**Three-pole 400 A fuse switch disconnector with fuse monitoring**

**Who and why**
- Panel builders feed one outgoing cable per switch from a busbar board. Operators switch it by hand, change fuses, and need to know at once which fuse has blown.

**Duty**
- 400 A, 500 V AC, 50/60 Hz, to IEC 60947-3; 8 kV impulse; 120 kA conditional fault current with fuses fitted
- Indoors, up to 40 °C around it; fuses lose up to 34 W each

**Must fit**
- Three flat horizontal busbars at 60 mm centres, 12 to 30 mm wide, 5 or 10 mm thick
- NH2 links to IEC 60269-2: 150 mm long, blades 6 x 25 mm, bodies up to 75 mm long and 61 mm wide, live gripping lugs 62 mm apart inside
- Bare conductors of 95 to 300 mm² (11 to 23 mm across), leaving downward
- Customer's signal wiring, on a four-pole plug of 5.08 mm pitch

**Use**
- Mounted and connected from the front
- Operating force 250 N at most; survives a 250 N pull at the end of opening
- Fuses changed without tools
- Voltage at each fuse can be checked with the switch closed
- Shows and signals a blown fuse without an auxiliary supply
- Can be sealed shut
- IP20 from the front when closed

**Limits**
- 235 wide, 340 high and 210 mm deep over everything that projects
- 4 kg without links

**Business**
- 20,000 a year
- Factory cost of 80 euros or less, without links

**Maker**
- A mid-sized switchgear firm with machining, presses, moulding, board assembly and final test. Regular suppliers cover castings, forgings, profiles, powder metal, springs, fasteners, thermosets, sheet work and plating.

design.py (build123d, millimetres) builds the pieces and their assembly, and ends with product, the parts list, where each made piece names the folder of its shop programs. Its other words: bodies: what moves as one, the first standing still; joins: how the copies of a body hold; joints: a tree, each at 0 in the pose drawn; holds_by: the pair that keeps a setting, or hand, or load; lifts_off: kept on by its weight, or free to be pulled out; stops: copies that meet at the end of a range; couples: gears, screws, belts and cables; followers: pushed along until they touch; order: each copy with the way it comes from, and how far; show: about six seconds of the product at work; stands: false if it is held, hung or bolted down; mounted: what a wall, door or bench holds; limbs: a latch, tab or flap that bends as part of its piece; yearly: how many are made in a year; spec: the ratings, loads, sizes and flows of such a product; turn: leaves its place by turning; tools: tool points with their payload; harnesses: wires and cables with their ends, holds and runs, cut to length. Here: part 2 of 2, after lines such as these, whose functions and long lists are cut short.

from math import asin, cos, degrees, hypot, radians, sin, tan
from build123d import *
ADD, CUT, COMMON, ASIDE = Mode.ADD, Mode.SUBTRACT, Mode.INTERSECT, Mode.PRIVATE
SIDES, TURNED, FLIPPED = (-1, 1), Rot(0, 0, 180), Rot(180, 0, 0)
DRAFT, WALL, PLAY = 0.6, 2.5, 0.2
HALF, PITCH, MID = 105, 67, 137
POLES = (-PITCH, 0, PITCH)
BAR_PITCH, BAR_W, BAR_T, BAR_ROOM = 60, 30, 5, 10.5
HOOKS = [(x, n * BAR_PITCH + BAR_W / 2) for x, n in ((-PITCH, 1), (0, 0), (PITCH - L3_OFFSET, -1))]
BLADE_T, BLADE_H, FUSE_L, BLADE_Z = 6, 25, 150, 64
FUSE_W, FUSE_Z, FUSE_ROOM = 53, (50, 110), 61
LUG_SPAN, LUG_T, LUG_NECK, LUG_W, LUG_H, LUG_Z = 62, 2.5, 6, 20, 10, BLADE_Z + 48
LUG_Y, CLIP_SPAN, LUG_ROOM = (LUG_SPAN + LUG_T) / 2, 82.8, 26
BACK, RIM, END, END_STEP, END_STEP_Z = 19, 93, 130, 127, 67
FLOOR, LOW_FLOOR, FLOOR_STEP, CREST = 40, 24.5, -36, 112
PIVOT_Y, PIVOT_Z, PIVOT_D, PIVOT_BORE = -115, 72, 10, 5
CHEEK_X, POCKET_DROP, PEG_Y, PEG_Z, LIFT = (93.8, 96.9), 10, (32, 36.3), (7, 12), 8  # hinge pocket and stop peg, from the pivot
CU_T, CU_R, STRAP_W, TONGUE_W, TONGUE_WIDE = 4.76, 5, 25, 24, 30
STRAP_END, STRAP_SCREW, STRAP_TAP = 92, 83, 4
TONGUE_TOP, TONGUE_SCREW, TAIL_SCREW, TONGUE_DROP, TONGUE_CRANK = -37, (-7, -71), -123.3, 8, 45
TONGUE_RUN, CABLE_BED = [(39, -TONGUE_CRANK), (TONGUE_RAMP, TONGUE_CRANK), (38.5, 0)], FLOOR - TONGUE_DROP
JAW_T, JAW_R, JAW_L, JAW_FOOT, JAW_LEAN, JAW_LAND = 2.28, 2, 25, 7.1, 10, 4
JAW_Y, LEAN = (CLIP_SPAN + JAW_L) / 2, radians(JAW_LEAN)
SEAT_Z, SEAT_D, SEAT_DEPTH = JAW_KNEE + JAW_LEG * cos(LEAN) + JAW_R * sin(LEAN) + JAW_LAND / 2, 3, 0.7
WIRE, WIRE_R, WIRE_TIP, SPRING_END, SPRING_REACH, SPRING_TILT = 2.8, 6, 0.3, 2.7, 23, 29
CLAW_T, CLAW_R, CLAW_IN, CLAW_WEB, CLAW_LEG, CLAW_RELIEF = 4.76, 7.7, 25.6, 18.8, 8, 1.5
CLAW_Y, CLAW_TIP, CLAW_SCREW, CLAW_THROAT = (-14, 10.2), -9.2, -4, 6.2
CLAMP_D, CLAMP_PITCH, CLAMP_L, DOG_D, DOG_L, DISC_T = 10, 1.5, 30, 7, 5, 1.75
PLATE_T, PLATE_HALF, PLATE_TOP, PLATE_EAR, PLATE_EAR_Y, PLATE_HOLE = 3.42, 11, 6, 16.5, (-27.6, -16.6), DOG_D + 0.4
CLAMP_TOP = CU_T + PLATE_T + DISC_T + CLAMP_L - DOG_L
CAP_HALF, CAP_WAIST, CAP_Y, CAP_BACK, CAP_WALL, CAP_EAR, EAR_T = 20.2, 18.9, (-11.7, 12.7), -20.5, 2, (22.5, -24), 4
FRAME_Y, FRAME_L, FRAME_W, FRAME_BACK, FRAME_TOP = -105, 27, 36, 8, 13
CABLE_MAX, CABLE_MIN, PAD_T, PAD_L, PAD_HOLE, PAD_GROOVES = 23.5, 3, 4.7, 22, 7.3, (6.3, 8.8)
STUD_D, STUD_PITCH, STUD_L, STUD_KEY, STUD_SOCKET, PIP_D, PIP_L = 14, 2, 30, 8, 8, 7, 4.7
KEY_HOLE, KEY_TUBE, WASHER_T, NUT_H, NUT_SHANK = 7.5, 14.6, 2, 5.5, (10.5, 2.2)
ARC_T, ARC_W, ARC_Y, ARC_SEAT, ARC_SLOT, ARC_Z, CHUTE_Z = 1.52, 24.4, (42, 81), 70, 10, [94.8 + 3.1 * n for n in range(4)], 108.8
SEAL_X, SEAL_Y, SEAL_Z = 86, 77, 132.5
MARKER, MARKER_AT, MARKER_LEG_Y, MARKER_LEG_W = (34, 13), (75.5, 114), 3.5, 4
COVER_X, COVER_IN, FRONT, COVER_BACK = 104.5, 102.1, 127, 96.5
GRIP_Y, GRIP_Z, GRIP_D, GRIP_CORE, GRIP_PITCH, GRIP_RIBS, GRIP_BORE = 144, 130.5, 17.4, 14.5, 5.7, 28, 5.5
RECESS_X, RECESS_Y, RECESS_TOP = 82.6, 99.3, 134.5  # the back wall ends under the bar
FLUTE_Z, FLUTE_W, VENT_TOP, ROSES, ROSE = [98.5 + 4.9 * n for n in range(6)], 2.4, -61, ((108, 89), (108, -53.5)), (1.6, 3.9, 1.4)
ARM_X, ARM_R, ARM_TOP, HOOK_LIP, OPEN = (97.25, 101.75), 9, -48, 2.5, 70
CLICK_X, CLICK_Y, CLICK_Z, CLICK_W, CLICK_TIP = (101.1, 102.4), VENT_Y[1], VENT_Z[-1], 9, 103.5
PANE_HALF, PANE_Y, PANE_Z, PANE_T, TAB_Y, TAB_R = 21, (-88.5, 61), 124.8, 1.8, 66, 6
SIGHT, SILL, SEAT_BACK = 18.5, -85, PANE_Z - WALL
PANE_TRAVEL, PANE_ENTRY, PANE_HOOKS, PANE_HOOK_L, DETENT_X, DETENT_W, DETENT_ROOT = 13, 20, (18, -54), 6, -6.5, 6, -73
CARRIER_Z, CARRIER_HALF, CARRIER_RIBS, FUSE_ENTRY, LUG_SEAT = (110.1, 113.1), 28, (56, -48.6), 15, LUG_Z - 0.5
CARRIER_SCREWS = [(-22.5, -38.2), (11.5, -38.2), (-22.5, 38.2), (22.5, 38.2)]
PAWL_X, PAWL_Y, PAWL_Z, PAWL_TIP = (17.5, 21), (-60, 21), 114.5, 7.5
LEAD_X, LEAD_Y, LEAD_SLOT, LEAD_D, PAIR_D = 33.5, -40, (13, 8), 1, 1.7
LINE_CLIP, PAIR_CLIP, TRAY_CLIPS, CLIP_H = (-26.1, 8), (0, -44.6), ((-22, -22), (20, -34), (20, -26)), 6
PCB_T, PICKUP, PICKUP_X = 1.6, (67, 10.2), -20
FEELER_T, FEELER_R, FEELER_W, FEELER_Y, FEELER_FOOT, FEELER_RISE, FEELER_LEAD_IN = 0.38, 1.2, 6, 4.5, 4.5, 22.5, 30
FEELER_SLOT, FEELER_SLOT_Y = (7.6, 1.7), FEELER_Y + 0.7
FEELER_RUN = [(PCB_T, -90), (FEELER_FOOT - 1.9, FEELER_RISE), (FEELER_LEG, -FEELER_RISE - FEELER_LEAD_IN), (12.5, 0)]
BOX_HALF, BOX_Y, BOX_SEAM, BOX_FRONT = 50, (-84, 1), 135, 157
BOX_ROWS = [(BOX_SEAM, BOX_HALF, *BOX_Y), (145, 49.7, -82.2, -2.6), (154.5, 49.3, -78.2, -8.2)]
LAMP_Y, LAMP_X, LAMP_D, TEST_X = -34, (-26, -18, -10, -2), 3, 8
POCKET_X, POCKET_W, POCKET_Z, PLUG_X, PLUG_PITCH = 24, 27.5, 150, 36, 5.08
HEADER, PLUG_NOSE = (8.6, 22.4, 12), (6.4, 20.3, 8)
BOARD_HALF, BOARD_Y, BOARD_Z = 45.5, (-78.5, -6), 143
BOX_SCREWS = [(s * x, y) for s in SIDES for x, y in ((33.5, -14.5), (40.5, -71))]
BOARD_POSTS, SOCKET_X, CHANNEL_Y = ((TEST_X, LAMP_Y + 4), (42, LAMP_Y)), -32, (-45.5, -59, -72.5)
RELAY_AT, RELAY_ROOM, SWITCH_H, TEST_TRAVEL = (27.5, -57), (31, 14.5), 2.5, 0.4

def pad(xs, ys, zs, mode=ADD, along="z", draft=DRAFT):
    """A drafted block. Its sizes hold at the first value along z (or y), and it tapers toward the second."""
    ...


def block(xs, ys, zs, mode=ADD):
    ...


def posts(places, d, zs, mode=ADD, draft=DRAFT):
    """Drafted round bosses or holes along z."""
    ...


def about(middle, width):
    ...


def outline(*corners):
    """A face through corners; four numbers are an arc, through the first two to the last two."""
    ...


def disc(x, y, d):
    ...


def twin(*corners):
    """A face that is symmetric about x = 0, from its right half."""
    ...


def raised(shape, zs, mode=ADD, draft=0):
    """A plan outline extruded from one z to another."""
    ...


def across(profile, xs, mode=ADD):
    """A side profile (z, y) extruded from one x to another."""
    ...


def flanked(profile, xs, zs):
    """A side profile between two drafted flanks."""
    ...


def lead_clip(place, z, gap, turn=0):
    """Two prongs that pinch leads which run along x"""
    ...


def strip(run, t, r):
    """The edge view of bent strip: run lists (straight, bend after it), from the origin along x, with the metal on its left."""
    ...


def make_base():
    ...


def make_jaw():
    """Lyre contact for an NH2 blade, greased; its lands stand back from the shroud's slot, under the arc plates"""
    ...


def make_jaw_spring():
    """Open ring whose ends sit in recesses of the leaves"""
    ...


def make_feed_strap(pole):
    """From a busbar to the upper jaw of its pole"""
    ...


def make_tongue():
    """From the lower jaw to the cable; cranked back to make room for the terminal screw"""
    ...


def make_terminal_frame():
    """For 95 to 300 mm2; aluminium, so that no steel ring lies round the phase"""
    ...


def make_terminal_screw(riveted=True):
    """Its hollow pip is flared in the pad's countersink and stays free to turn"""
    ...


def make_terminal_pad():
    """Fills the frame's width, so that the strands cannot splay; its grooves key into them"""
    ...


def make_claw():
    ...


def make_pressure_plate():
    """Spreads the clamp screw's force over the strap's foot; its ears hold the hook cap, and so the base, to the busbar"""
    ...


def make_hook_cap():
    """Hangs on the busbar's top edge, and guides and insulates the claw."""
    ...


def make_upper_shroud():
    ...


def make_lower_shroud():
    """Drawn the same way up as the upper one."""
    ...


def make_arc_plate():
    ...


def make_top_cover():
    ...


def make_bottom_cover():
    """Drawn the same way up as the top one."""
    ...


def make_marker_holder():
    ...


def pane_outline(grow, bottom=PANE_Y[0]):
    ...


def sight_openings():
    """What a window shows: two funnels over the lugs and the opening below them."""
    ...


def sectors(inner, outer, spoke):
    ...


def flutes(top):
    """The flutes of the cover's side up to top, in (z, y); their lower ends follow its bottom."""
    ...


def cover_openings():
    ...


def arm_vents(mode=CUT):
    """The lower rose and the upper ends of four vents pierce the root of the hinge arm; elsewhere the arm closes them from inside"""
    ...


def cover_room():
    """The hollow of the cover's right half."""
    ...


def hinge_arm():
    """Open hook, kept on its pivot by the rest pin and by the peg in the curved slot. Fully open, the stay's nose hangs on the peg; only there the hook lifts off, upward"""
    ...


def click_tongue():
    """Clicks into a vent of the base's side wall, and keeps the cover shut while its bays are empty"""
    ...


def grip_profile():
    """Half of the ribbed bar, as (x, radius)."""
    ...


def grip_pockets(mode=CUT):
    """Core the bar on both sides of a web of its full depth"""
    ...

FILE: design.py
def make_cover():
    inside = FRONT - WALL
    with BuildPart() as cover:
        # right half: body, finger recess, hollow, pockets between the cheeks that carry the bar
        across(outline((RIM, -94.7), (112, -92.5, FRONT, PANE_Y[0]), (FRONT, PANE_Y[1]), (134.7, 100, 138.9, 142.5), (122.2, 142.5), (111, 133, COVER_BACK, 129),
                       (COVER_BACK, 53), (RIM, 52.8)), (0, COVER_X))
        add(flanked(outline((135.5, RECESS_Y), (118, 111, 102, 115.2), (99.9, 116.3, 99, 118.5), (99, 160), (145, 160), (145, RECESS_Y - 1)), (-5, RECESS_X), (145, 90)), mode=CUT)
        pad((-5, RECESS_X + 0.4), (128.5, 160), (90, GRIP_Z), CUT)
        block((0, RECESS_X - 2.6), (128, RECESS_TOP), (COVER_BACK, COVER_BACK + WALL))
        add(cover_room(), mode=CUT)
        add(flanked(outline((137, 112), (135.6, 126, 131.5, 139), (131.5, 150), (145, 150), (145, 112)), (85.3, 101.9), (145, 125)), mode=CUT)
        add(flanked(outline((90, 128.4), (132.2, 129), (128.8, 139), (128.8, 150), (90, 150)), (85, COVER_IN + 0.1), (90, 135)), mode=CUT)
        bevels = [Plane.XZ.offset(-y) * outline((COVER_X + 1, z - size - 1), (COVER_X + 1, z + 1), (COVER_X - size - 1, z + 1))
                  for y, z, size in ((-95, FRONT, 2.2), (PANE_Y[1], FRONT, 2.2), (82, 131.5, -0.2))]
        loft(bevels, ruled=True, mode=CUT)
        # ribbed bar, cored from behind and from its end
        revolve(Pos(0, GRIP_Y, GRIP_Z) * grip_profile(), Axis((0, GRIP_Y, GRIP_Z), (1, 0, 0)))
        grip_pockets()
        across(Pos(GRIP_Z, GRIP_Y) * sectors(4.2, 6.9, 1.4), (HALF, HALF - 1.8), CUT)
        extrude(Plane.ZY.offset(-HALF) * disc(GRIP_Z, GRIP_Y, GRIP_BORE), HALF - RECESS_X - 1, taper=DRAFT, mode=CUT)
        # side: flutes, vents and two break-outs for leads
        across(flutes(51), (COVER_X, COVER_X - 1.2), CUT)
        for place in ROSES:
            across(disc(*place, 14.6), (COVER_X - 1.3, HALF))
            across(disc(*place, 10), (HALF, COVER_X - 1.1), CUT)
        across(cover_openings(), (HALF, COVER_X - 2.9), CUT)
        add(across(hinge_arm(), (CHEEK_X[0], HALF), ASIDE) & pad(ARM_X, (-MID, 0), (BACK, FRONT), ASIDE, draft=-DRAFT))
        arm_vents()
        add(click_tongue())
        pad(about(SEAL_X, 3.4), (SEAL_Y - 4.6, SEAL_Y + 7), (135, inside), CUT)
        # ribs, bosses and lead slots
        for y in CARRIER_RIBS:
            pad((-1, COVER_IN + 0.5), about(y, 2), (inside, CARRIER_Z[1]))
        screws = [p for p in BOX_SCREWS if p[0] > 0]
        posts(screws, 8, (inside, inside - 4))
        posts(screws, 4, (FRONT, inside - 4), CUT, 0)
        with BuildSketch(Plane.XY.offset(inside)):
            with Locations((LEAD_X, LEAD_Y)):
                SlotOverall(*LEAD_SLOT, rotation=90)
        extrude(amount=WALL, mode=CUT)
        split(bisect_by=Plane.YZ)
        mirror(about=Plane.YZ)
        # window beds
        for x in POLES:
            raised(Pos(x) * pane_outline(2.6, SILL - 2.6), (SEAT_BACK, inside + 0.7))
            posts([(x, TAB_Y)], 2 * TAB_R + 6, (FRONT + 0.8, SEAT_BACK))
            raised(Pos(x) * pane_outline(PLAY, -100), (PANE_Z, 135), CUT, -DRAFT)
            raised(Pos(x) * sight_openings(), (SEAT_BACK, PANE_Z), CUT)
            for y in about(0, 2 * LUG_Y):  # room for the highest lugs
                block(about(x, LUG_ROOM), (y - (2 if y < 0 else 4.5), y + FUSE_ENTRY + 4), (SEAT_BACK, SEAT_BACK + 0.8), CUT)
            block((x + PAWL_X[0] - 1, x + PAWL_X[1] + 9), about(CARRIER_RIBS[1], 3), (CARRIER_Z[1], PAWL_Z + 0.5), CUT)  # the pawl passes the rib
        bosses = [(pole + x, y) for pole in POLES for x, y in CARRIER_SCREWS]
        posts(bosses, 7.6, (inside, CARRIER_Z[1]))
        posts(bosses, 2.9, (CARRIER_Z[1], SEAT_BACK + 1.5), CUT)
        # seat of the locking accessory behind the right window
        block((PITCH + 9, PITCH + 16), (-76, -49), (SEAT_BACK, PANE_Z - PLAY))
        posts([(PITCH + 12.5, -60.5)], 4.6, (SEAT_BACK, PANE_Z), CUT, 0)
        # break-out for the padlock accessory
        across(outline((127.2, 65), (131.1, 83.5), (134, 83.5), (134, 65)), about(-29, 2.4), CUT)
    return cover.part


def make_window():
    top, catch = PANE_Z + PANE_T, SEAT_BACK - 0.1
    with BuildPart() as window:
        with BuildSketch(Plane.XY.offset(PANE_Z)):
            add(pane_outline(0))
            with Locations([(0, s * LUG_Y + PANE_TRAVEL) for s in SIDES]):  # probe holes
                Circle(1.2, mode=CUT)
            with Locations((DETENT_X, DETENT_ROOT)):  # detent tongue
                Rectangle(DETENT_W + 2, DETENT_ROOT - SILL + 1, align=(Align.CENTER, Align.MAX), mode=CUT)
                Rectangle(DETENT_W, DETENT_ROOT - SILL, align=(Align.CENTER, Align.MAX))
        extrude(amount=PANE_T)
        across(outline((PANE_Z, SILL), (PANE_Z - 0.4, SILL + 0.5), (PANE_Z - 0.4, SILL + 1), (PANE_Z, SILL + 2)), about(DETENT_X, DETENT_W))
        with BuildSketch(Plane.XY.offset(top)):  # thumb rings, and rings round the probe holes and on the tongue
            for x, y, r in ((0, TAB_Y, 5), (0, -48, 6), (0, LUG_Y + PANE_TRAVEL, 3.4), (0, -LUG_Y + PANE_TRAVEL, 3.4), (DETENT_X, DETENT_ROOT - 5, 2.2)):
                with Locations((x, y)):
                    Circle(r)
                    Circle(r - 1, mode=CUT)
        extrude(amount=-0.5, mode=CUT)
        for s in SIDES:  # hooks
            hook = outline(*[(s * (SIGHT + x), z) for x, z in ((-1.8, PANE_Z), (-PLAY, PANE_Z), (-PLAY, catch), (1, catch), (1, catch - 1.3), (-1.7, catch - 1.3))])
            for y in PANE_HOOKS:
                add(extrude(Plane.XZ * hook, MID, both=True, mode=ASIDE) & pad((-PITCH, PITCH), about(y, PANE_HOOK_L), (PANE_Z, LUG_Z), ASIDE))
    return window.part


def make_fuse_carrier():
    """Two seats for IEC 60269-2 lugs, 59.5 to 64.5 apart. A pawl locks the lower lug with a square face; its tab, pushed aside, lets the link slide out."""
    slot, lower, upper, entry = LUG_NECK / 2 + 0.3, -LUG_SPAN / 2, LUG_SPAN / 2, LUG_ROOM / 2
    (back, front), (inner, outer), (end, root) = CARRIER_Z, PAWL_X, PAWL_Y
    with BuildPart() as carrier:
        with BuildSketch(Plane.XY.offset(back)):
            with Locations((0, sum(CARRIER_RIBS) / 2)):
                RectangleRounded(2 * CARRIER_HALF, CARRIER_RIBS[0] - CARRIER_RIBS[1] + 2.6, 2)
            add(twin((slot, upper - 2.8), (slot, upper + 7), (entry, upper + 12), (entry, upper + 20.5)), mode=CUT)
            add(outline((slot, lower - LUG_T - 0.1), (slot, lower + 1), (6, lower + 2), (6, lower - 0.9), (inner - 1.2, lower - 0.9), (inner - 1.2, end), (CARRIER_HALF, end), (CARRIER_HALF, root),
                        (-10, root), (-15, root - 5), (-15, lower + 12), (-entry, lower + 12), (-slot, lower + 5), (-slot, lower - LUG_T - 0.1)), mode=CUT)
        extrude(amount=front - back)
        for ys in ((lower - LUG_T - 0.3, lower + 12), (upper - 3, upper + 12)):
            block(about(0, LUG_ROOM), ys, (LUG_SEAT, front), CUT)
        # pawl and its tab
        raised(outline((inner, root + 3), (inner, lower + 12), (entry, lower + 10), (PAWL_TIP, lower + 1.4), (PAWL_TIP, lower + PLAY), (inner, lower + PLAY), (inner, end), (outer, end), (outer, root + 3)),
               (back, PAWL_Z), draft=DRAFT)
        pad(PAWL_X, (end, end + 10), (back, back - 11))
        # slotted post of the pick-up board, which also stops the open window
        stop = PANE_HOOKS[0] - PANE_HOOK_L / 2 - PANE_TRAVEL + 0.1
        pad((PICKUP_X - PCB_T - 2.2, 2 - SIGHT), (-stop, stop), (front, SEAT_BACK - PLAY))
        pad(about(PICKUP_X - PCB_T / 2, PCB_T + 0.4), about(0, PICKUP[0] + 0.5), (SEAT_BACK, LUG_SEAT), CUT)
        lead_clip(LINE_CLIP, front, LEAD_D, 90)
        lead_clip(PAIR_CLIP, front, PAIR_D)
        with Locations([Pos(x, y, back) * FLIPPED for x, y in CARRIER_SCREWS]):
            CounterSinkHole(1.9, 3.7, counter_sink_angle=90)
    return carrier.part


def make_pickup_board():
    with BuildPart() as board:
        with BuildSketch():
            Rectangle(*PICKUP)
            with GridLocations(2 * FEELER_SLOT_Y, 0, 2, 1):
                SlotOverall(*FEELER_SLOT, rotation=90, mode=CUT)
        extrude(amount=PCB_T)
    return board.part


def make_sensing_spring():
    with BuildPart() as spring:  # presses on a lug's edge
        leg = Pos(FEELER_T, -PCB_T - FEELER_R) * Rot(Z=90)
        extrude(Plane.XZ * (leg * strip(FEELER_RUN, FEELER_T, FEELER_R)), FEELER_W / 2, both=True)
    return spring.part


# ---------------------------------------------------------------- monitor

def box_section(z, half, low, high, inset=0, corner=4):
    half, low, high, corner = half - inset, low + inset, high - inset, corner - 0.6 * inset
    return Pos(Z=z) * twin((half - corner, low), (half, low + corner), (half, high - corner), (half - corner, high))


def make_monitor_tray():
    floor = FRONT + 2
    with BuildPart() as tray:
        extrude(-box_section(*BOX_ROWS[0]), BOX_SEAM - FRONT, taper=1)
        extrude(box_section(*BOX_ROWS[0], 1.4), 1.2)
        extrude(-box_section(BOX_SEAM + 1.2, BOX_HALF, *BOX_Y, 2.4), BOX_SEAM + 1.2 - floor, taper=1, mode=CUT)
        posts(BOX_SCREWS, 7.6, (floor, BOARD_Z))
        posts(BOARD_POSTS, 3.2, (floor, BOARD_Z))
        posts(BOX_SCREWS, 4.2, (FRONT, BOARD_Z), CUT)
        block(*map(about, RELAY_AT, RELAY_ROOM), (FRONT, floor), CUT)
        for place in TRAY_CLIPS:
            lead_clip(place, floor, PAIR_D)
        block(about(DETENT_X, DETENT_W + 2), (BOX_Y[0], DETENT_ROOT), (FRONT, FRONT + 0.4), CUT)  # room for the middle window's detent
        with BuildSketch(Plane.XY.offset(FRONT)):
            with Locations([(s * LEAD_X, LEAD_Y) for s in SIDES]):
                SlotOverall(*LEAD_SLOT, rotation=90)
        extrude(amount=2, mode=CUT)
    return tray.part


def lid_room(inset):
    rows = [box_section(*row, inset) for row in BOX_ROWS]
    pocket = pad((POCKET_X - inset, PITCH), about(LAMP_Y, POCKET_W + 1.5 + 2 * inset), (BOX_FRONT, POCKET_Z - inset), ASIDE, draft=6)
    return loft(rows, mode=ASIDE) - pocket


def make_monitor_lid():
    ceiling, top = BOX_ROWS[-1][0], BOARD_Z + PCB_T
    with BuildPart() as lid:
        loft([box_section(*row) for row in BOX_ROWS])
        loft([box_section(*BOX_ROWS[-1]), box_section(BOX_FRONT, 46.5, -76.6, -10.2, corner=2)])
        pad((POCKET_X, PITCH), about(LAMP_Y, POCKET_W + 1.5), (BOX_FRONT, POCKET_Z), CUT, draft=6)
        add(lid_room(WALL), mode=CUT)
        extrude(box_section(*BOX_ROWS[0], 1.3), 1.3, mode=CUT)
        posts(BOX_SCREWS, 7.4, (ceiling + 0.1, top))
        posts(BOX_SCREWS, 3, (top, ceiling), CUT)
        block(about(PLUG_X, HEADER[0] + 0.8), about(LAMP_Y, HEADER[1] + 0.8), (top, POCKET_Z), CUT)
        posts([(x, LAMP_Y) for x in LAMP_X], LAMP_D, (ceiling, BOX_FRONT), CUT, 0)
        with Locations((TEST_X, LAMP_Y, BOX_FRONT)):
            CounterSinkHole(2.6, 3.6, 3, counter_sink_angle=90)
        block((-16.5, 14.5), (-71, -60), (BOX_FRONT - 0.3, BOX_FRONT), CUT)  # fields for name and wiring diagram
        block((POCKET_X + 0.5, 43.5), (-74.5, -50.5), (BOX_FRONT - 0.3, BOX_FRONT), CUT)
    return lid.part


def make_main_board():
    with BuildPart() as board:
        block((-BOARD_HALF, BOARD_HALF), BOARD_Y, (0, PCB_T))
        posts(BOX_SCREWS, 3.8, (0, PCB_T), CUT, 0)
    return board.part


def make_light_pipe():
    """Pressed into the lid; its collar and the LED just behind it keep it captive."""
    r, ceiling, foot = LAMP_D / 2 + 0.04, BOX_ROWS[-1][0], BOARD_Z + PCB_T + 1.8
    with BuildPart() as pipe:
        revolve(Plane.XZ * outline((0, foot), (r - 0.2, foot), (r, ceiling - 1.2), (r + 0.8, ceiling - 1.2), (r + 0.8, ceiling), (r, ceiling),
                                   (r, BOX_FRONT), (r - 0.4, BOX_FRONT + 0.3), (0, BOX_FRONT + 0.3)), Axis.Z)
    return pipe.part


def make_test_button():
    """Insulates the live switch from what presses it; it is captive between switch and lid, and its skirt takes a hard push"""
    ceiling, tip, skirt = BOX_ROWS[-1][0], BOARD_Z + PCB_T + SWITCH_H + PLAY, BOARD_Z + PCB_T + TEST_TRAVEL + 0.1
    with BuildPart() as button:
        revolve(Plane.XZ * outline((0, tip), (1.1, tip), (1.2, ceiling - 1.5), (4, ceiling - 1.5), (4.2, skirt), (5.5, skirt), (5.3, ceiling),
                                   (2.4, ceiling), (2.3, ceiling + 1.2), (0, ceiling + 0.9)), Axis.Z)
    return button.part


# ---------------------------------------------------------------- bought parts

def make_fuse_link():
    """Sold separately; drawn fitted because it is the moving contact"""
    with BuildPart() as fuse:
        block(about(0, FUSE_W), about(0, LUG_SPAN + 2 * LUG_T), FUSE_Z)
        fillet(fuse.edges().filter_by(Axis.Y), 4)
        blade = twin((BLADE_T / 2 - 1.5, BLADE_Z), (BLADE_T / 2, BLADE_Z + 4), (BLADE_T / 2, BLADE_Z + BLADE_H))
        extrude(Plane.XZ * blade, FUSE_L / 2, both=True)
        lug = twin((LUG_NECK / 2, FUSE_Z[1]), (LUG_NECK / 2, LUG_Z), (LUG_W / 2, LUG_Z), (LUG_W / 2, LUG_Z + LUG_H))
        for s in SIDES:
            extrude(Plane.XZ.offset(s * LUG_Y) * lug, LUG_T / 2, both=True)
        posts([(0, 0)], 7, (FUSE_Z[1], FUSE_Z[1] - 1), CUT, 0)
    return fuse.part


def make_signal_header():
    with BuildPart() as header:
        block(about(0, HEADER[0]), about(0, HEADER[1]), (0, HEADER[2]))
        block(about(0, PLUG_NOSE[0]), about(0, PLUG_NOSE[1]), (HEADER[2] - PLUG_NOSE[2], HEADER[2]), CUT)
    return header.part


def make_signal_plug():
    with BuildPart() as plug:
        extrude(Plane.XZ * outline((-9.5, 0), (3.8, 0), (3.8, 6.5), (2.6, 9.5), (-3.5, 9.5), (-9.5, 7)), PLUG_NOSE[1] / 2, both=True)
        block(about(0, PLUG_NOSE[0]), about(0, PLUG_NOSE[1]), (-PLUG_NOSE[2], 0))
        for y in [(n - 1.5) * PLUG_PITCH for n in range(4)]:
            block((-2.6, 1.8), about(y, 3.8), (3, 10), CUT)
            block((3, 4), about(y, 2), (5, 6), CUT)
            across(disc(4, y, 3.6), (-10, -6), CUT)
    return plug.part


def make_screw(d, length, head_d, head_h, key=0):
    """A pan or button head screw; without a key size, a pointed tapping screw with a cross recess."""
    tip = [(d / 2 - 0.6, -length), (d / 2, 0.6 - length)] if key else [(d / 10, -length), (d / 2, 0.8 * d - length)]
    with BuildPart() as screw:
        revolve(Plane.XZ * outline((0, -length), *tip, (d / 2, 0), (head_d / 2, 0), (head_d / 2, head_h * (0.2 if key else 0.55)), (head_d / 3, head_h), (0, head_h)), Axis.Z)
        with BuildSketch(Plane.XY.offset(head_h)):
            if key:
                RegularPolygon(key / 2, 6, major_radius=False)
            else:
                Rectangle(d, d / 4)
                Rectangle(d / 4, d)
        extrude(amount=-0.6 * head_h, mode=CUT)
    return screw.part


def make_sunk_screw(d, length):
    with BuildPart() as screw:
        revolve(Plane.XZ * outline((0, -length), (0.4, -length), (d / 2, 0.8 * d - length), (d / 2, -d / 2), (d, 0), (0, 0)), Axis.Z)
        with BuildSketch():
            Rectangle(d, d / 4)
            Rectangle(d / 4, d)
        extrude(amount=-0.4 * d, mode=CUT)
    return screw.part


def make_jaw_bolt():
    with BuildPart() as bolt:
        with BuildSketch():
            RegularPolygon(6.5, 6, major_radius=False)
        extrude(amount=5.3)
        posts([(0, 0)], 8, (0, -16), draft=0)
    return bolt.part


def make_conical_washer(bore, d, t):
    """Drawn flat, as tightened"""
    with BuildPart() as washer:
        posts([(0, 0)], d, (0, t), draft=0)
        Hole(bore / 2)
    return washer.part


def make_jaw_nut():
    with BuildPart() as nut:
        posts([(0, 0)], 12.7, (0, NUT_H), draft=0)
        posts([(0, 0)], NUT_SHANK[0] + 0.08, (0, -NUT_SHANK[1]), draft=0)
        Hole(4)
    return nut.part


def make_clamp_screw():
    with BuildPart() as screw:
        posts([(0, 0)], CLAMP_D, (0, DOG_L - CLAMP_L), draft=0)
        posts([(0, 0)], DOG_D, (0, -CLAMP_L), draft=0)
        with BuildSketch():
            RegularPolygon(2.5, 6, major_radius=False)
        extrude(amount=-6, mode=CUT)
    return screw.part


UPRIGHT = Pos(0, 0, MID) * Rot(90, 0, 0)


def at(x=0, y=0, z=0):
    return UPRIGHT * Pos(x, y, z)


def point(x, y, z):
    return [x, -z, y + MID]


if __name__ == "__main__":
    jaw, jaw_spring, jaw_bolt, washer, nut = make_jaw(), make_jaw_spring(), make_jaw_bolt(), make_conical_washer(8.4, 18, WASHER_T), make_jaw_nut()
    tongue, frame, stud, terminal_pad = make_tongue(), make_terminal_frame(), make_terminal_screw(), make_terminal_pad()
    claw, plate, cap, clamp_screw, arc_plate = make_claw(), make_pressure_plate(), make_hook_cap(), make_clamp_screw(), make_arc_plate()
    window, carrier, fuse, pickup, feeler, pipe = make_window(), make_fuse_carrier(), make_fuse_link(), make_pickup_board(), make_sensing_spring(), make_light_pipe()
    strap_screw, tongue_screw = make_screw(STRAP_TAP, 8, 7.6, 2.2, 2.5), make_screw(4.2, 16, 8, 3.5)
    short_screw, long_screw, sunk_screw = make_screw(3.5, 16, 6.6, 2.9), make_screw(3.5, 32, 6.6, 2.9), make_sunk_screw(3.5, 13)
    tail_screw, clamp_washer = make_sunk_screw(4.2, 19), make_conical_washer(7.4, 17, DISC_T)
    jaws = [at(x, 0, FLOOR) * turn * Pos(0, JAW_Y) for turn in (Rot(), TURNED) for x in POLES]
    pickup_z = LUG_SEAT + PICKUP[1] / 2
    facing = lambda way, side: Plane((0, 0, 0), (0, way, 0), (side, 0, 0)).location
    assembly = Compound(children=[
        at() * make_base(),  # Base-1
        at(POLES[0]) * make_feed_strap(0),  # Feed strap L1-1
        at(POLES[1]) * make_feed_strap(1),  # Feed strap L2-1
        at(POLES[2]) * make_feed_strap(2),  # Feed strap L3-1
        *[at(x, STRAP_SCREW, FLOOR + WALL) * strap_screw for x in POLES],  # Strap screw
        *[place * jaw for place in jaws],  # Contact jaw
        *[place * Pos(Z=SEAT_Z) * Rot(X=SPRING_TILT - 90) * jaw_spring for place in jaws],  # Jaw spring
        *[place * Pos(Z=JAW_T) * nut for place in jaws],  # Jaw nut
        *[place * Pos(Z=-CU_T - WASHER_T) * washer for place in jaws],  # Conical washer
        *[place * Pos(Z=-CU_T - WASHER_T) * FLIPPED * jaw_bolt for place in jaws],  # Jaw bolt
        *[at(x, 0, FLOOR - CU_T) * tongue for x in POLES],  # Terminal tongue
        *[at(x, 0, FLOOR) * Pos(TONGUE_SCREW) * tongue_screw for x in POLES],  # Tongue screw
        *[at(x, TAIL_SCREW, CABLE_BED - PLAY) * tail_screw for x in POLES],  # Tail screw
        *[at(x, FRAME_Y, CABLE_BED - CU_T) * frame for x in POLES],  # Terminal frame
        *[at(x, FRAME_Y, CABLE_BED + CABLE_MAX) * terminal_pad for x in POLES],  # Terminal pad
        *[at(x, FRAME_Y, CABLE_BED + CABLE_MAX + PAD_T) * stud for x in POLES],  # Terminal screw
        *[at(x, y) * claw for x, y in HOOKS],  # Busbar claw
        *[at(x, y, CU_T) * plate for x, y in HOOKS],  # Pressure plate
        *[at(x, y + CLAW_SCREW, CU_T + PLATE_T) * clamp_washer for x, y in HOOKS],  # Clamp washer
        *[at(x, y + CLAW_SCREW, CLAMP_TOP) * clamp_screw for x, y in HOOKS],  # Clamp screw
        *[at(x, y) * cap for x, y in HOOKS],  # Hook cap
        *[at(x + s * CAP_EAR[0], y + CAP_EAR[1], BACK - EAR_T) * FLIPPED * short_screw for x, y in HOOKS for s in SIDES],  # Cap screw
        at() * make_upper_shroud(),  # Upper shroud-1
        at() * TURNED * make_lower_shroud(),  # Lower shroud-1
        *[at(x, 0, z) * arc_plate for x in POLES for z in ARC_Z],  # Arc plate
        at() * make_top_cover(),  # Top cover-1
        at() * TURNED * make_bottom_cover(),  # Bottom cover-1
        at() * TURNED * Pos(*MARKER_AT, RIM - 1.1) * make_marker_holder(),  # Marker holder-1
        at() * make_cover(),  # Cover-1
        *[at(x) * window for x in POLES],  # Window
        *[at(x) * carrier for x in POLES],  # Fuse carrier
        *[at(pole + x, y, CARRIER_Z[0] + PLAY) * FLIPPED * sunk_screw for pole in POLES for x, y in CARRIER_SCREWS],  # Carrier screw
        *[at(x) * fuse for x in POLES],  # Fuse link
        *[at(x + PICKUP_X, 0, pickup_z) * facing(-1, -1) * pickup for x in POLES],  # Pickup board
        *[at(x + PICKUP_X, s * FEELER_Y, pickup_z) * facing(s, 1) * feeler for x in POLES for s in SIDES],  # Sensing spring
        at() * make_monitor_tray(),  # Monitor tray-1
        at(z=BOARD_Z) * make_main_board(),  # Main board-1
        at() * make_monitor_lid(),  # Monitor lid-1
        *[at(x, LAMP_Y) * pipe for x in LAMP_X],  # Light pipe
        at(TEST_X, LAMP_Y) * make_test_button(),  # Test button-1
        *[at(x, y, FRONT - WALL - 4) * FLIPPED * long_screw for x, y in BOX_SCREWS],  # Monitor screw
        at(PLUG_X, LAMP_Y, BOARD_Z + PCB_T) * make_signal_header(),  # Signal header-1
        at(PLUG_X, LAMP_Y, BOARD_Z + PCB_T + HEADER[2]) * make_signal_plug(),  # Signal plug-1
    ])


def made(folder, material, finish, **more):
    return {"folder": folder, "material": material, "finish": finish, **more}


def copies(name, count):
    return [f"{name}-{n + 1}" for n in range(count)]


def thread(male, d, pitch, start, end):
    return [{"male": male, "d": d, "pitch": pitch, "from": start, "to": end}]


def put(what, way, travel):
    return {"put": what if isinstance(what, list) else [what], "from": way, "travel": travel}


AHEAD, BEHIND, ABOVE, BELOW, RIGHT = [0, -1, 0], [0, 1, 0], [0, 0, 1], [0, 0, -1], [1, 0, 0]
PHASES, CLICKS = (1, 2, 3), (("left click", -1), ("right click", 1))
NYLON, GREY, BLUE_GREY, WHITE = "PA6-GF30 V0", "#d9dbdd plastic", "#93a3b3 plastic", "#dedfe0 plastic"
STRAP_THREAD = thread(False, STRAP_TAP, 0.7, [0, STRAP_SCREW, FLOOR], [0, STRAP_SCREW, FLOOR - CU_T])
CLAMP_TRAVEL, CABLE_TRAVEL = BAR_ROOM - BAR_T, CABLE_MAX - CABLE_MIN
CLAMP_TURN = 360 * CLAMP_TRAVEL / CLAMP_PITCH


def contact_steps(n, carrier, side):
    """Bolts jaw n to its strap or tongue; side is 1 for an upper jaw, -1 for a lower one."""
    sideways = lambda what, lift: {"put": [what], "path": [[0, lift, 0], [40, 0, 0]]}
    return [{"put": [f"Contact jaw-{n}"]}, {"put": [f"Jaw nut-{n}"], "path": [[0, -3, 0], [0, 0, 30 * side]]}, {"put": [carrier], "from": BEHIND, "travel": 20},
            sideways(f"Conical washer-{n}", 2), sideways(f"Jaw bolt-{n}", 17), put(f"Jaw spring-{n}", [0, 0, side], 30)]


def leads(n, to_tray, to_socket, lengths):
    """The two sensing leads of pole n: soldered to the loose pick-up board, clipped in carrier and tray, and plugged into the main board."""
    x, z, crosses = POLES[n - 1], CARRIER_Z[1] + CLIP_H / 2, n < 3
    holds = {"side": {"by": f"Fuse carrier-{n}", "at": point(x + LINE_CLIP[0], LINE_CLIP[1], z), "along": BELOW, "after": f"@pickup {n}"},
             "fork": {"at": point(x - 29, -37, 118), "along": BELOW},
             "tray": {"by": "Monitor tray-1", "at": point(*TRAY_CLIPS[n - 1], FRONT + 2 + CLIP_H / 2), "along": RIGHT, "after": "Monitor tray-1"}}
    if crosses:
        holds["end"] = {"by": f"Fuse carrier-{n}", "at": point(x + PAIR_CLIP[0], PAIR_CLIP[1], z), "along": RIGHT, "after": f"@pickup {n}"}
    way = lambda points: [point(*p) for p in points]
    return {"name": f"Leads L{n}", "after": f"Sensing spring-{2 * n}", "holds": holds,
            "ends": {"line": {"board": f"Pickup board-{n}", "ref": "J1", "out": [-1, 0, 0]}, "sense": {"board": f"Pickup board-{n}", "ref": "J2", "out": [-1, 0, 0]},
                     "main": {"board": "Main board-1", "ref": f"J{n}", "keyed": "by the colour of the line lead"}},
            "runs": [{"via": via, "dressed": True} for via in (
                ["line", 27, point(x - 28.5, 22, z), "side", 46, point(x - 28, -14, z - 1), "fork"], ["sense", 10, "fork"],
                ["fork", *[33, point(x - 22, PAIR_CLIP[1] - 1.7, z), "end"] * crosses, lengths[0], *way(to_tray), "tray", lengths[1], *way(to_socket), "main"])],
            "wires": [[f"LINE>IN{n}", "line.1", "main.1", f"AWG24 PTFE 600 V {('brown', 'black', 'grey')[n - 1]}", 0.02],
                      [f"SENSE>SENSE{n}", "sense.1", "main.3", "AWG24 PTFE 600 V white", 0.002]]}


product = {
    "name": "NH2 fuse switch disconnector with fuse monitor",
    "yearly": 20000,
    "pieces": {
        "Base": made("base", NYLON, GREY),
        **{f"Feed strap L{n}": made(f"feed_strap_l{n}", "copper ETP", "silver", threads=STRAP_THREAD) for n in PHASES},
        "Contact jaw": made("contact_jaw", "copper ETP", "silver"),
        "Jaw spring": made("jaw_spring", "spring steel", "zinc steel"),
        "Terminal tongue": made("terminal_tongue", "copper ETP", "silver"),
        "Terminal frame": made("terminal_frame", "aluminium 6061-T6", "tin",
                               threads=thread(False, STUD_D, STUD_PITCH, [0, 0, CU_T + CABLE_MAX + PAD_T + FRAME_TOP], [0, 0, CU_T + CABLE_MAX + PAD_T])),
        "Terminal pad": made("terminal_pad", "sintered steel", "zinc steel"),
        "Terminal screw": made("terminal_screw", "bolt steel 23MnB4", "zinc steel", set=True, threads=thread(True, STUD_D, STUD_PITCH, [0, 0, STUD_L], [0, 0, 0])),
        "Busbar claw": made("busbar_claw", "steel C45", "zinc steel", threads=thread(False, CLAMP_D, CLAMP_PITCH, [0, CLAW_SCREW, CLAW_WEB + CLAW_T], [0, CLAW_SCREW, CLAW_WEB])),
        "Pressure plate": made("pressure_plate", "mild steel S235", "zinc steel"),
        "Hook cap": made("hook_cap", NYLON, "black plastic"),
        "Upper shroud": made("upper_shroud", NYLON, GREY),
        "Lower shroud": made("lower_shroud", NYLON, GREY),
        "Arc plate": made("arc_plate", "steel DC01", "zinc steel"),
        "Top cover": made("top_cover", NYLON, GREY),
        "Bottom cover": made("bottom_cover", NYLON, GREY),
        "Marker holder": made("marker_holder", "PC V0", "clear"),
        "Cover": made("cover", NYLON, BLUE_GREY),
        "Window": made("window", "PC V0", "clear"),
        "Fuse carrier": made("fuse_carrier", NYLON, BLUE_GREY),
        "Pickup board": made("pickup_board", "FR4", "green"),
        "Sensing spring": made("sensing_spring", "phosphor bronze", "silver", flexible=True),
        "Monitor tray": made("monitor_tray", "PC-ABS V0", WHITE),
        "Monitor lid": made("monitor_lid", "PC-ABS V0", WHITE),
        "Main board": made("main_board", "FR4", "green"),
        "Light pipe": made("light_pipe", "PC V0", "clear"),
        "Test button": made("test_button", "PC-ABS V0", "black plastic"),
        "Fuse link": {"bought": "NH2 fuse link gG 400 A 500 V 120 kA", "finish": "dark grey", "material": "steatite", "grams": 600},
        "Signal header": {"bought": "pluggable terminal block 5.08, 4 poles, 250 V 12 A", "finish": "#5fb562 plastic", "material": "PA6 V0", "grams": 2},
        "Signal plug": {"bought": "pluggable terminal block 5.08, 4 poles, 250 V 12 A", "finish": "#7fd088 plastic", "material": "PA6 V0", "grams": 7},
        "Jaw bolt": {"bought": "ISO4017 M8x16"},
        "Conical washer": {"bought": "DIN6796 conical spring washer 8", "finish": "zinc steel", "material": "spring steel", "grams": 3},
        "Jaw nut": {"bought": "self-clinching nut M8 for 2.3 mm sheet", "finish": "zinc steel", "material": "steel", "grams": 4,
                    "threads": thread(False, 8, 1.25, [0, 0, -NUT_SHANK[1]], [0, 0, NUT_H])},
        "Clamp washer": {"bought": "DIN6796 conical spring washer 7", "finish": "zinc steel", "material": "spring steel", "grams": 2.5},
        "Clamp screw": {"bought": "ISO4028 dog point set screw M10x30", "finish": "zinc steel", "material": "steel", "grams": 14,
                        "threads": thread(True, CLAMP_D, CLAMP_PITCH, [0, 0, 0], [0, 0, DOG_L - CLAMP_L])},
        "Strap screw": {"bought": "ISO7380 M4x8"},
        "Tongue screw": {"bought": "TAPPING 4.2x16"},
        "Tail screw": {"bought": "ISO7050 countersunk tapping screw 4.2x19", "finish": "zinc steel", "material": "steel", "grams": 2,
                       "threads": thread(True, 4.2, -1.4, [0, 0, -2.1], [0, 0, -19])},
        "Cap screw": {"bought": "TAPPING 3.5x16"},
        "Carrier screw": {"bought": "ISO7050 countersunk tapping screw 3.5x13", "finish": "zinc steel", "material": "steel", "grams": 1,
                          "threads": thread(True, 3.5, -1.3, [0, 0, -1.75], [0, 0, -13])},
        "Monitor screw": {"bought": "TAPPING 3.5x32"},
    },
    "bodies": {
        "base": ["Base-1"],
        "cover": ["Cover-1", *copies("Fuse carrier", 3), *copies("Carrier screw", 12), *copies("Fuse link", 3), *copies("Pickup board", 3), *copies("Sensing spring", 6),
                  "Monitor tray-1", "Main board-1", "Monitor lid-1", *copies("Light pipe", 4), *copies("Monitor screw", 4), "Signal header-1", "Signal plug-1"],
        "test button": ["Test button-1"],
        **{f"{name.lower()} {n}": [f"{name}-{n}"] for name in ("Window", "Busbar claw", "Clamp screw", "Terminal screw", "Terminal pad") for n in PHASES},
    },
    "joins": [
        *[[f"Jaw spring-{n}", f"Contact jaw-{n}", "snap"] for n in range(1, 7)],
        *[[f"Jaw nut-{n}", f"Contact jaw-{n}", "press"] for n in range(1, 7)],
        *[[plate, "Upper shroud-1", "press"] for plate in copies("Arc plate", 12)],
        ["Upper shroud-1", "Base-1", "snap"], ["Lower shroud-1", "Base-1", "snap"],
        ["Top cover-1", "Upper shroud-1", "snap"], ["Bottom cover-1", "Lower shroud-1", "snap"],
        ["Marker holder-1", "Bottom cover-1", "snap"],
        *[[f"Fuse link-{n}", f"Fuse carrier-{n}", "snap"] for n in PHASES],
        *[[f"Sensing spring-{n}", f"Pickup board-{(n + 1) // 2}", "solder"] for n in range(1, 7)],
        *[[pipe, "Monitor lid-1", "press"] for pipe in copies("Light pipe", 4)],
        ["Signal header-1", "Main board-1", "solder"],
        ["Signal plug-1", "Signal header-1", "press"],  # its contact springs hold it, and it pulls off by hand
    ],

    "joints": [
        # all six jaws hold the cover shut, and two tongues when it is empty; it is captive over its stroke, and only at the open stop, where its weight keeps it on, can it be lifted off
        {"name": "open", "type": "hinge", "on": "base", "moves": "cover", "at": point(0, PIVOT_Y, PIVOT_Z), "axis": RIGHT, "range": [0, OPEN],
         "holds_by": ["Contact jaw-2", "Fuse link-2"], "lifts_off": True},
        {"name": "test", "type": "slide", "on": "cover", "moves": "test button", "at": point(TEST_X, LAMP_Y, BOX_ROWS[-1][0]), "axis": BEHIND, "range": [0, TEST_TRAVEL]},
        *[joint for n, x, (hook_x, hook_y) in zip(PHASES, POLES, HOOKS) for joint in (
            {"name": f"window {n}", "type": "slide", "on": "cover", "moves": f"window {n}", "at": point(x, 0, PANE_Z), "axis": BELOW, "range": [0, PANE_TRAVEL],
             "holds_by": [f"Window-{n}", "Cover-1"]},
            # the screw turns in its place and drives the claw both ways; tightened to 10 Nm
            {"name": f"clamp {n}", "type": "hinge", "on": "base", "moves": f"clamp screw {n}", "at": point(hook_x, hook_y + CLAW_SCREW, CLAW_WEB), "axis": AHEAD, "range": [0, CLAMP_TURN]},
            {"name": f"claw {n}", "type": "slide", "on": "base", "moves": f"busbar claw {n}", "at": point(hook_x, hook_y + CLAW_SCREW, CLAW_WEB), "axis": BEHIND, "range": [0, CLAMP_TRAVEL]},
            # turned with the bottom cover taken off; the cable ends its travel
            {"name": f"terminal {n}", "type": "screw", "on": "base", "moves": f"terminal screw {n}", "at": point(x, FRAME_Y, PIVOT_Z), "axis": BEHIND,
             "pitch": STUD_PITCH, "range": [0, 360 * CABLE_TRAVEL / STUD_PITCH]},
            {"name": f"pad {n}", "type": "slide", "on": "base", "moves": f"terminal pad {n}", "at": point(x, FRAME_Y, CABLE_BED + CABLE_MAX), "axis": BEHIND, "range": [0, CABLE_TRAVEL]})],
    ],
    "couples": [couple for n in PHASES for couple in (
        {"follows": f"claw {n}", "drive": f"clamp {n}", "ratio": CLAMP_PITCH / 360, "between": [f"Busbar claw-{n}", f"Clamp screw-{n}"]},
        {"follows": f"pad {n}", "drive": f"terminal {n}", "ratio": STUD_PITCH / 360, "between": [f"Terminal pad-{n}", f"Terminal screw-{n}"]})],
    "limbs": [{"name": f"detent {n}", "of": f"Window-{n}", "box": [[DETENT_X - 3.5, SILL - 0.5, PANE_Z - 1], [DETENT_X + 3.5, DETENT_ROOT, FRONT]],
               "at": point(x + DETENT_X, DETENT_ROOT, PANE_Z + PANE_T / 2), "axis": [-1, 0, 0], "range": [0, 2.5]} for n, x in zip(PHASES, POLES)]
    + [{"name": name, "of": "Cover-1", "box": [[s * CLICK_X[1] - 2, CLICK_Y - CLICK_W, CLICK_Z - 3], [s * CLICK_X[1] + 2, CLICK_Y + CLICK_W, RIM - 0.1]],
        "at": point(s * sum(CLICK_X) / 2, CLICK_Y, RIM), "axis": [0, 0, s], "range": [0, 4]} for name, s in CLICKS],
    "followers": [{"joint": f"detent {n}", "between": [f"Window-{n}", "Cover-1"], "toward": -1} for n in PHASES]
    + [{"joint": name, "between": ["Cover-1", "Base-1"], "toward": -1} for name, _ in CLICKS],
    "stops": [
        {"joint": "open", "at": 0, "between": ["Cover-1", "Base-1"]}, {"joint": "open", "at": OPEN, "between": ["Cover-1", "Base-1"]},
        {"joint": "test", "at": 0, "between": ["Test button-1", "Monitor lid-1"]}, {"joint": "test", "at": TEST_TRAVEL, "between": ["Test button-1", "Main board-1"]},
        *[stop for n in PHASES for stop in (
            {"joint": f"window {n}", "at": 0, "between": [f"Window-{n}", "Cover-1"]},
            {"joint": f"window {n}", "at": PANE_TRAVEL, "between": [f"Window-{n}", f"Fuse carrier-{n}"]},
            {"joint": f"claw {n}", "at": CLAMP_TRAVEL, "between": [f"Busbar claw-{n}", f"Hook cap-{n}"]},
            {"joint": f"pad {n}", "at": 0, "between": [f"Terminal pad-{n}", f"Terminal frame-{n}"]})],
    ],
    "harnesses": [leads(1, [(-42, -44.6, 118), (-33.5, -41, 126), (-32, -30, 132)], [(-6, -26, 136), (-16, -34, 136), (-31, -38, 132)], (64, 54)),
                  leads(2, [(25, -44.6, 118), (32, -42, 126), (29, -36, 132)], [(-18, -35, 131), (-26, -48, 131)], (54, 72)),
                  leads(3, [(36.5, -43, 122), (35, -39, 129), (31, -28, 132)], [(-8, -27, 132), (-22, -39, 133), (-24, -64, 131)], (39, 88))],
    "order": [
        {"put": ["Base-1"]},
        *[step for n in PHASES for step in (
            {"group": f"feed {n}", "steps": [*contact_steps(n, f"Feed strap L{n}-1", 1),
                                             {"group": f"claw {n}", "steps": [{"put": [f"Busbar claw-{n}"]}, put(f"Clamp screw-{n}", AHEAD, 25),
                                                                              put(f"Clamp washer-{n}", BEHIND, 30), put(f"Pressure plate-{n}", BEHIND, 30)]},
                                             put(f"@claw {n}", ABOVE if n == 1 else BELOW, 50)]},
            put(f"@feed {n}", BEHIND, 100),
            put(f"Hook cap-{n}", BEHIND, 50),
            {"group": f"outlet {n}", "steps": [*contact_steps(n + 3, f"Terminal tongue-{n}", -1),
                                               {"group": f"box {n}", "steps": [{"put": [f"Terminal frame-{n}"]}, put(f"Terminal pad-{n}", BELOW, 30), put(f"Terminal screw-{n}", AHEAD, 30)]},
                                               put(f"@box {n}", BELOW, 40)]},
            put(f"@outlet {n}", AHEAD, 90))],
        put(copies("Strap screw", 3) + copies("Tongue screw", 3) + copies("Tail screw", 3), AHEAD, 100),
        put(copies("Cap screw", 6), BEHIND, 60),
        {"group": "chutes", "steps": [{"put": ["Upper shroud-1"]}, put(copies("Arc plate", 12), ABOVE, 40)]},
        put("@chutes", AHEAD, 70), put("Lower shroud-1", AHEAD, 70),
        put("Top cover-1", ABOVE, 70), {"put": ["Bottom cover-1"], "path": [[0, 0, -22], [0, -115, 0]]}, put("Marker holder-1", AHEAD, 10),
        {"group": "cover", "steps": [
            {"put": ["Cover-1"]},
            {"put": copies("Window", 3), "path": [[0, 0, -PANE_ENTRY], [0, -30, 0]]},
            *[step for n in PHASES for step in (
                {"group": f"pickup {n}", "steps": [{"put": [f"Pickup board-{n}"]}, put([f"Sensing spring-{2 * n - 1}", f"Sensing spring-{2 * n}"], RIGHT, 10)]},
                {"group": f"carrier {n}", "steps": [{"put": [f"Fuse carrier-{n}"]}, put(f"@pickup {n}", AHEAD, 20)]},
                put(f"@carrier {n}", BEHIND, 70))],
            put(copies("Carrier screw", 12), BEHIND, 70),
            put("Monitor tray-1", AHEAD, 20),
            {"group": "board", "steps": [{"put": ["Main board-1"]}, put("Signal header-1", AHEAD, 10)]}, put("@board", AHEAD, 20),
            {"group": "lid", "steps": [{"put": ["Monitor lid-1"]}, put([*copies("Light pipe", 4), "Test button-1"], BEHIND, 30)]}, put("@lid", AHEAD, 30),
            put(copies("Monitor screw", 4), BEHIND, 95), put("Signal plug-1", AHEAD, 20),
            {"put": copies("Fuse link", 3), "path": [[0, 0, FUSE_ENTRY], [0, 70, 0]]}]},
        {"put": ["@cover"], "turn": {"at": point(0, PIVOT_Y, PIVOT_Z), "axis": RIGHT, "angle": OPEN}, "path": [[0, 0, LIFT], [0, -110, 0]]},
    ],
    "show": [{"light": True, "seconds": 0.6}, {"move": {"window 1": PANE_TRAVEL, "window 3": PANE_TRAVEL}, "seconds": 0.7}, {"move": {"window 1": 0, "window 3": 0}, "seconds": 0.7},
             {"light": False, "seconds": 0.1}, {"move": {"open": OPEN}, "seconds": 2}, {"move": {"open": 0}, "seconds": 1.5}, {"light": True, "seconds": 0.6}],
    "stands": False,
    "mounted": copies("Hook cap", 3),  # the caps hang on the busbars; each pressure plate then clamps its cap and its strap's foot to the bar
    "spec": {
        # 500 V is the limit with the monitor (the bare switch has 690 V); loss and mass include three links of 34 W and 600 g; the IP number holds from the front, with the cover shut
        "size": [2 * HALF, 187, 309], "volts": 500, "amps": 400, "hz": 50, "ka": 120, "bil_kv": 8, "watts_lost": 137, "ip": 20, "grams": 5400,
        "mates": [*[[f"Contact jaw-{n}", "NH2 base", point(x, 0, BLADE_Z), ABOVE] for n, x in zip(PHASES, POLES)], ["Fuse link-1", "NH2 fuse"]],
        "swap": {"pull": AHEAD, "grip": "Cover-1", "release": "open", "live": False, "tools": False},  # the links are dead once the cover is open; the busbars stay live
        "loads": [{"joint": "open", "newtons": 250}],
    },
}
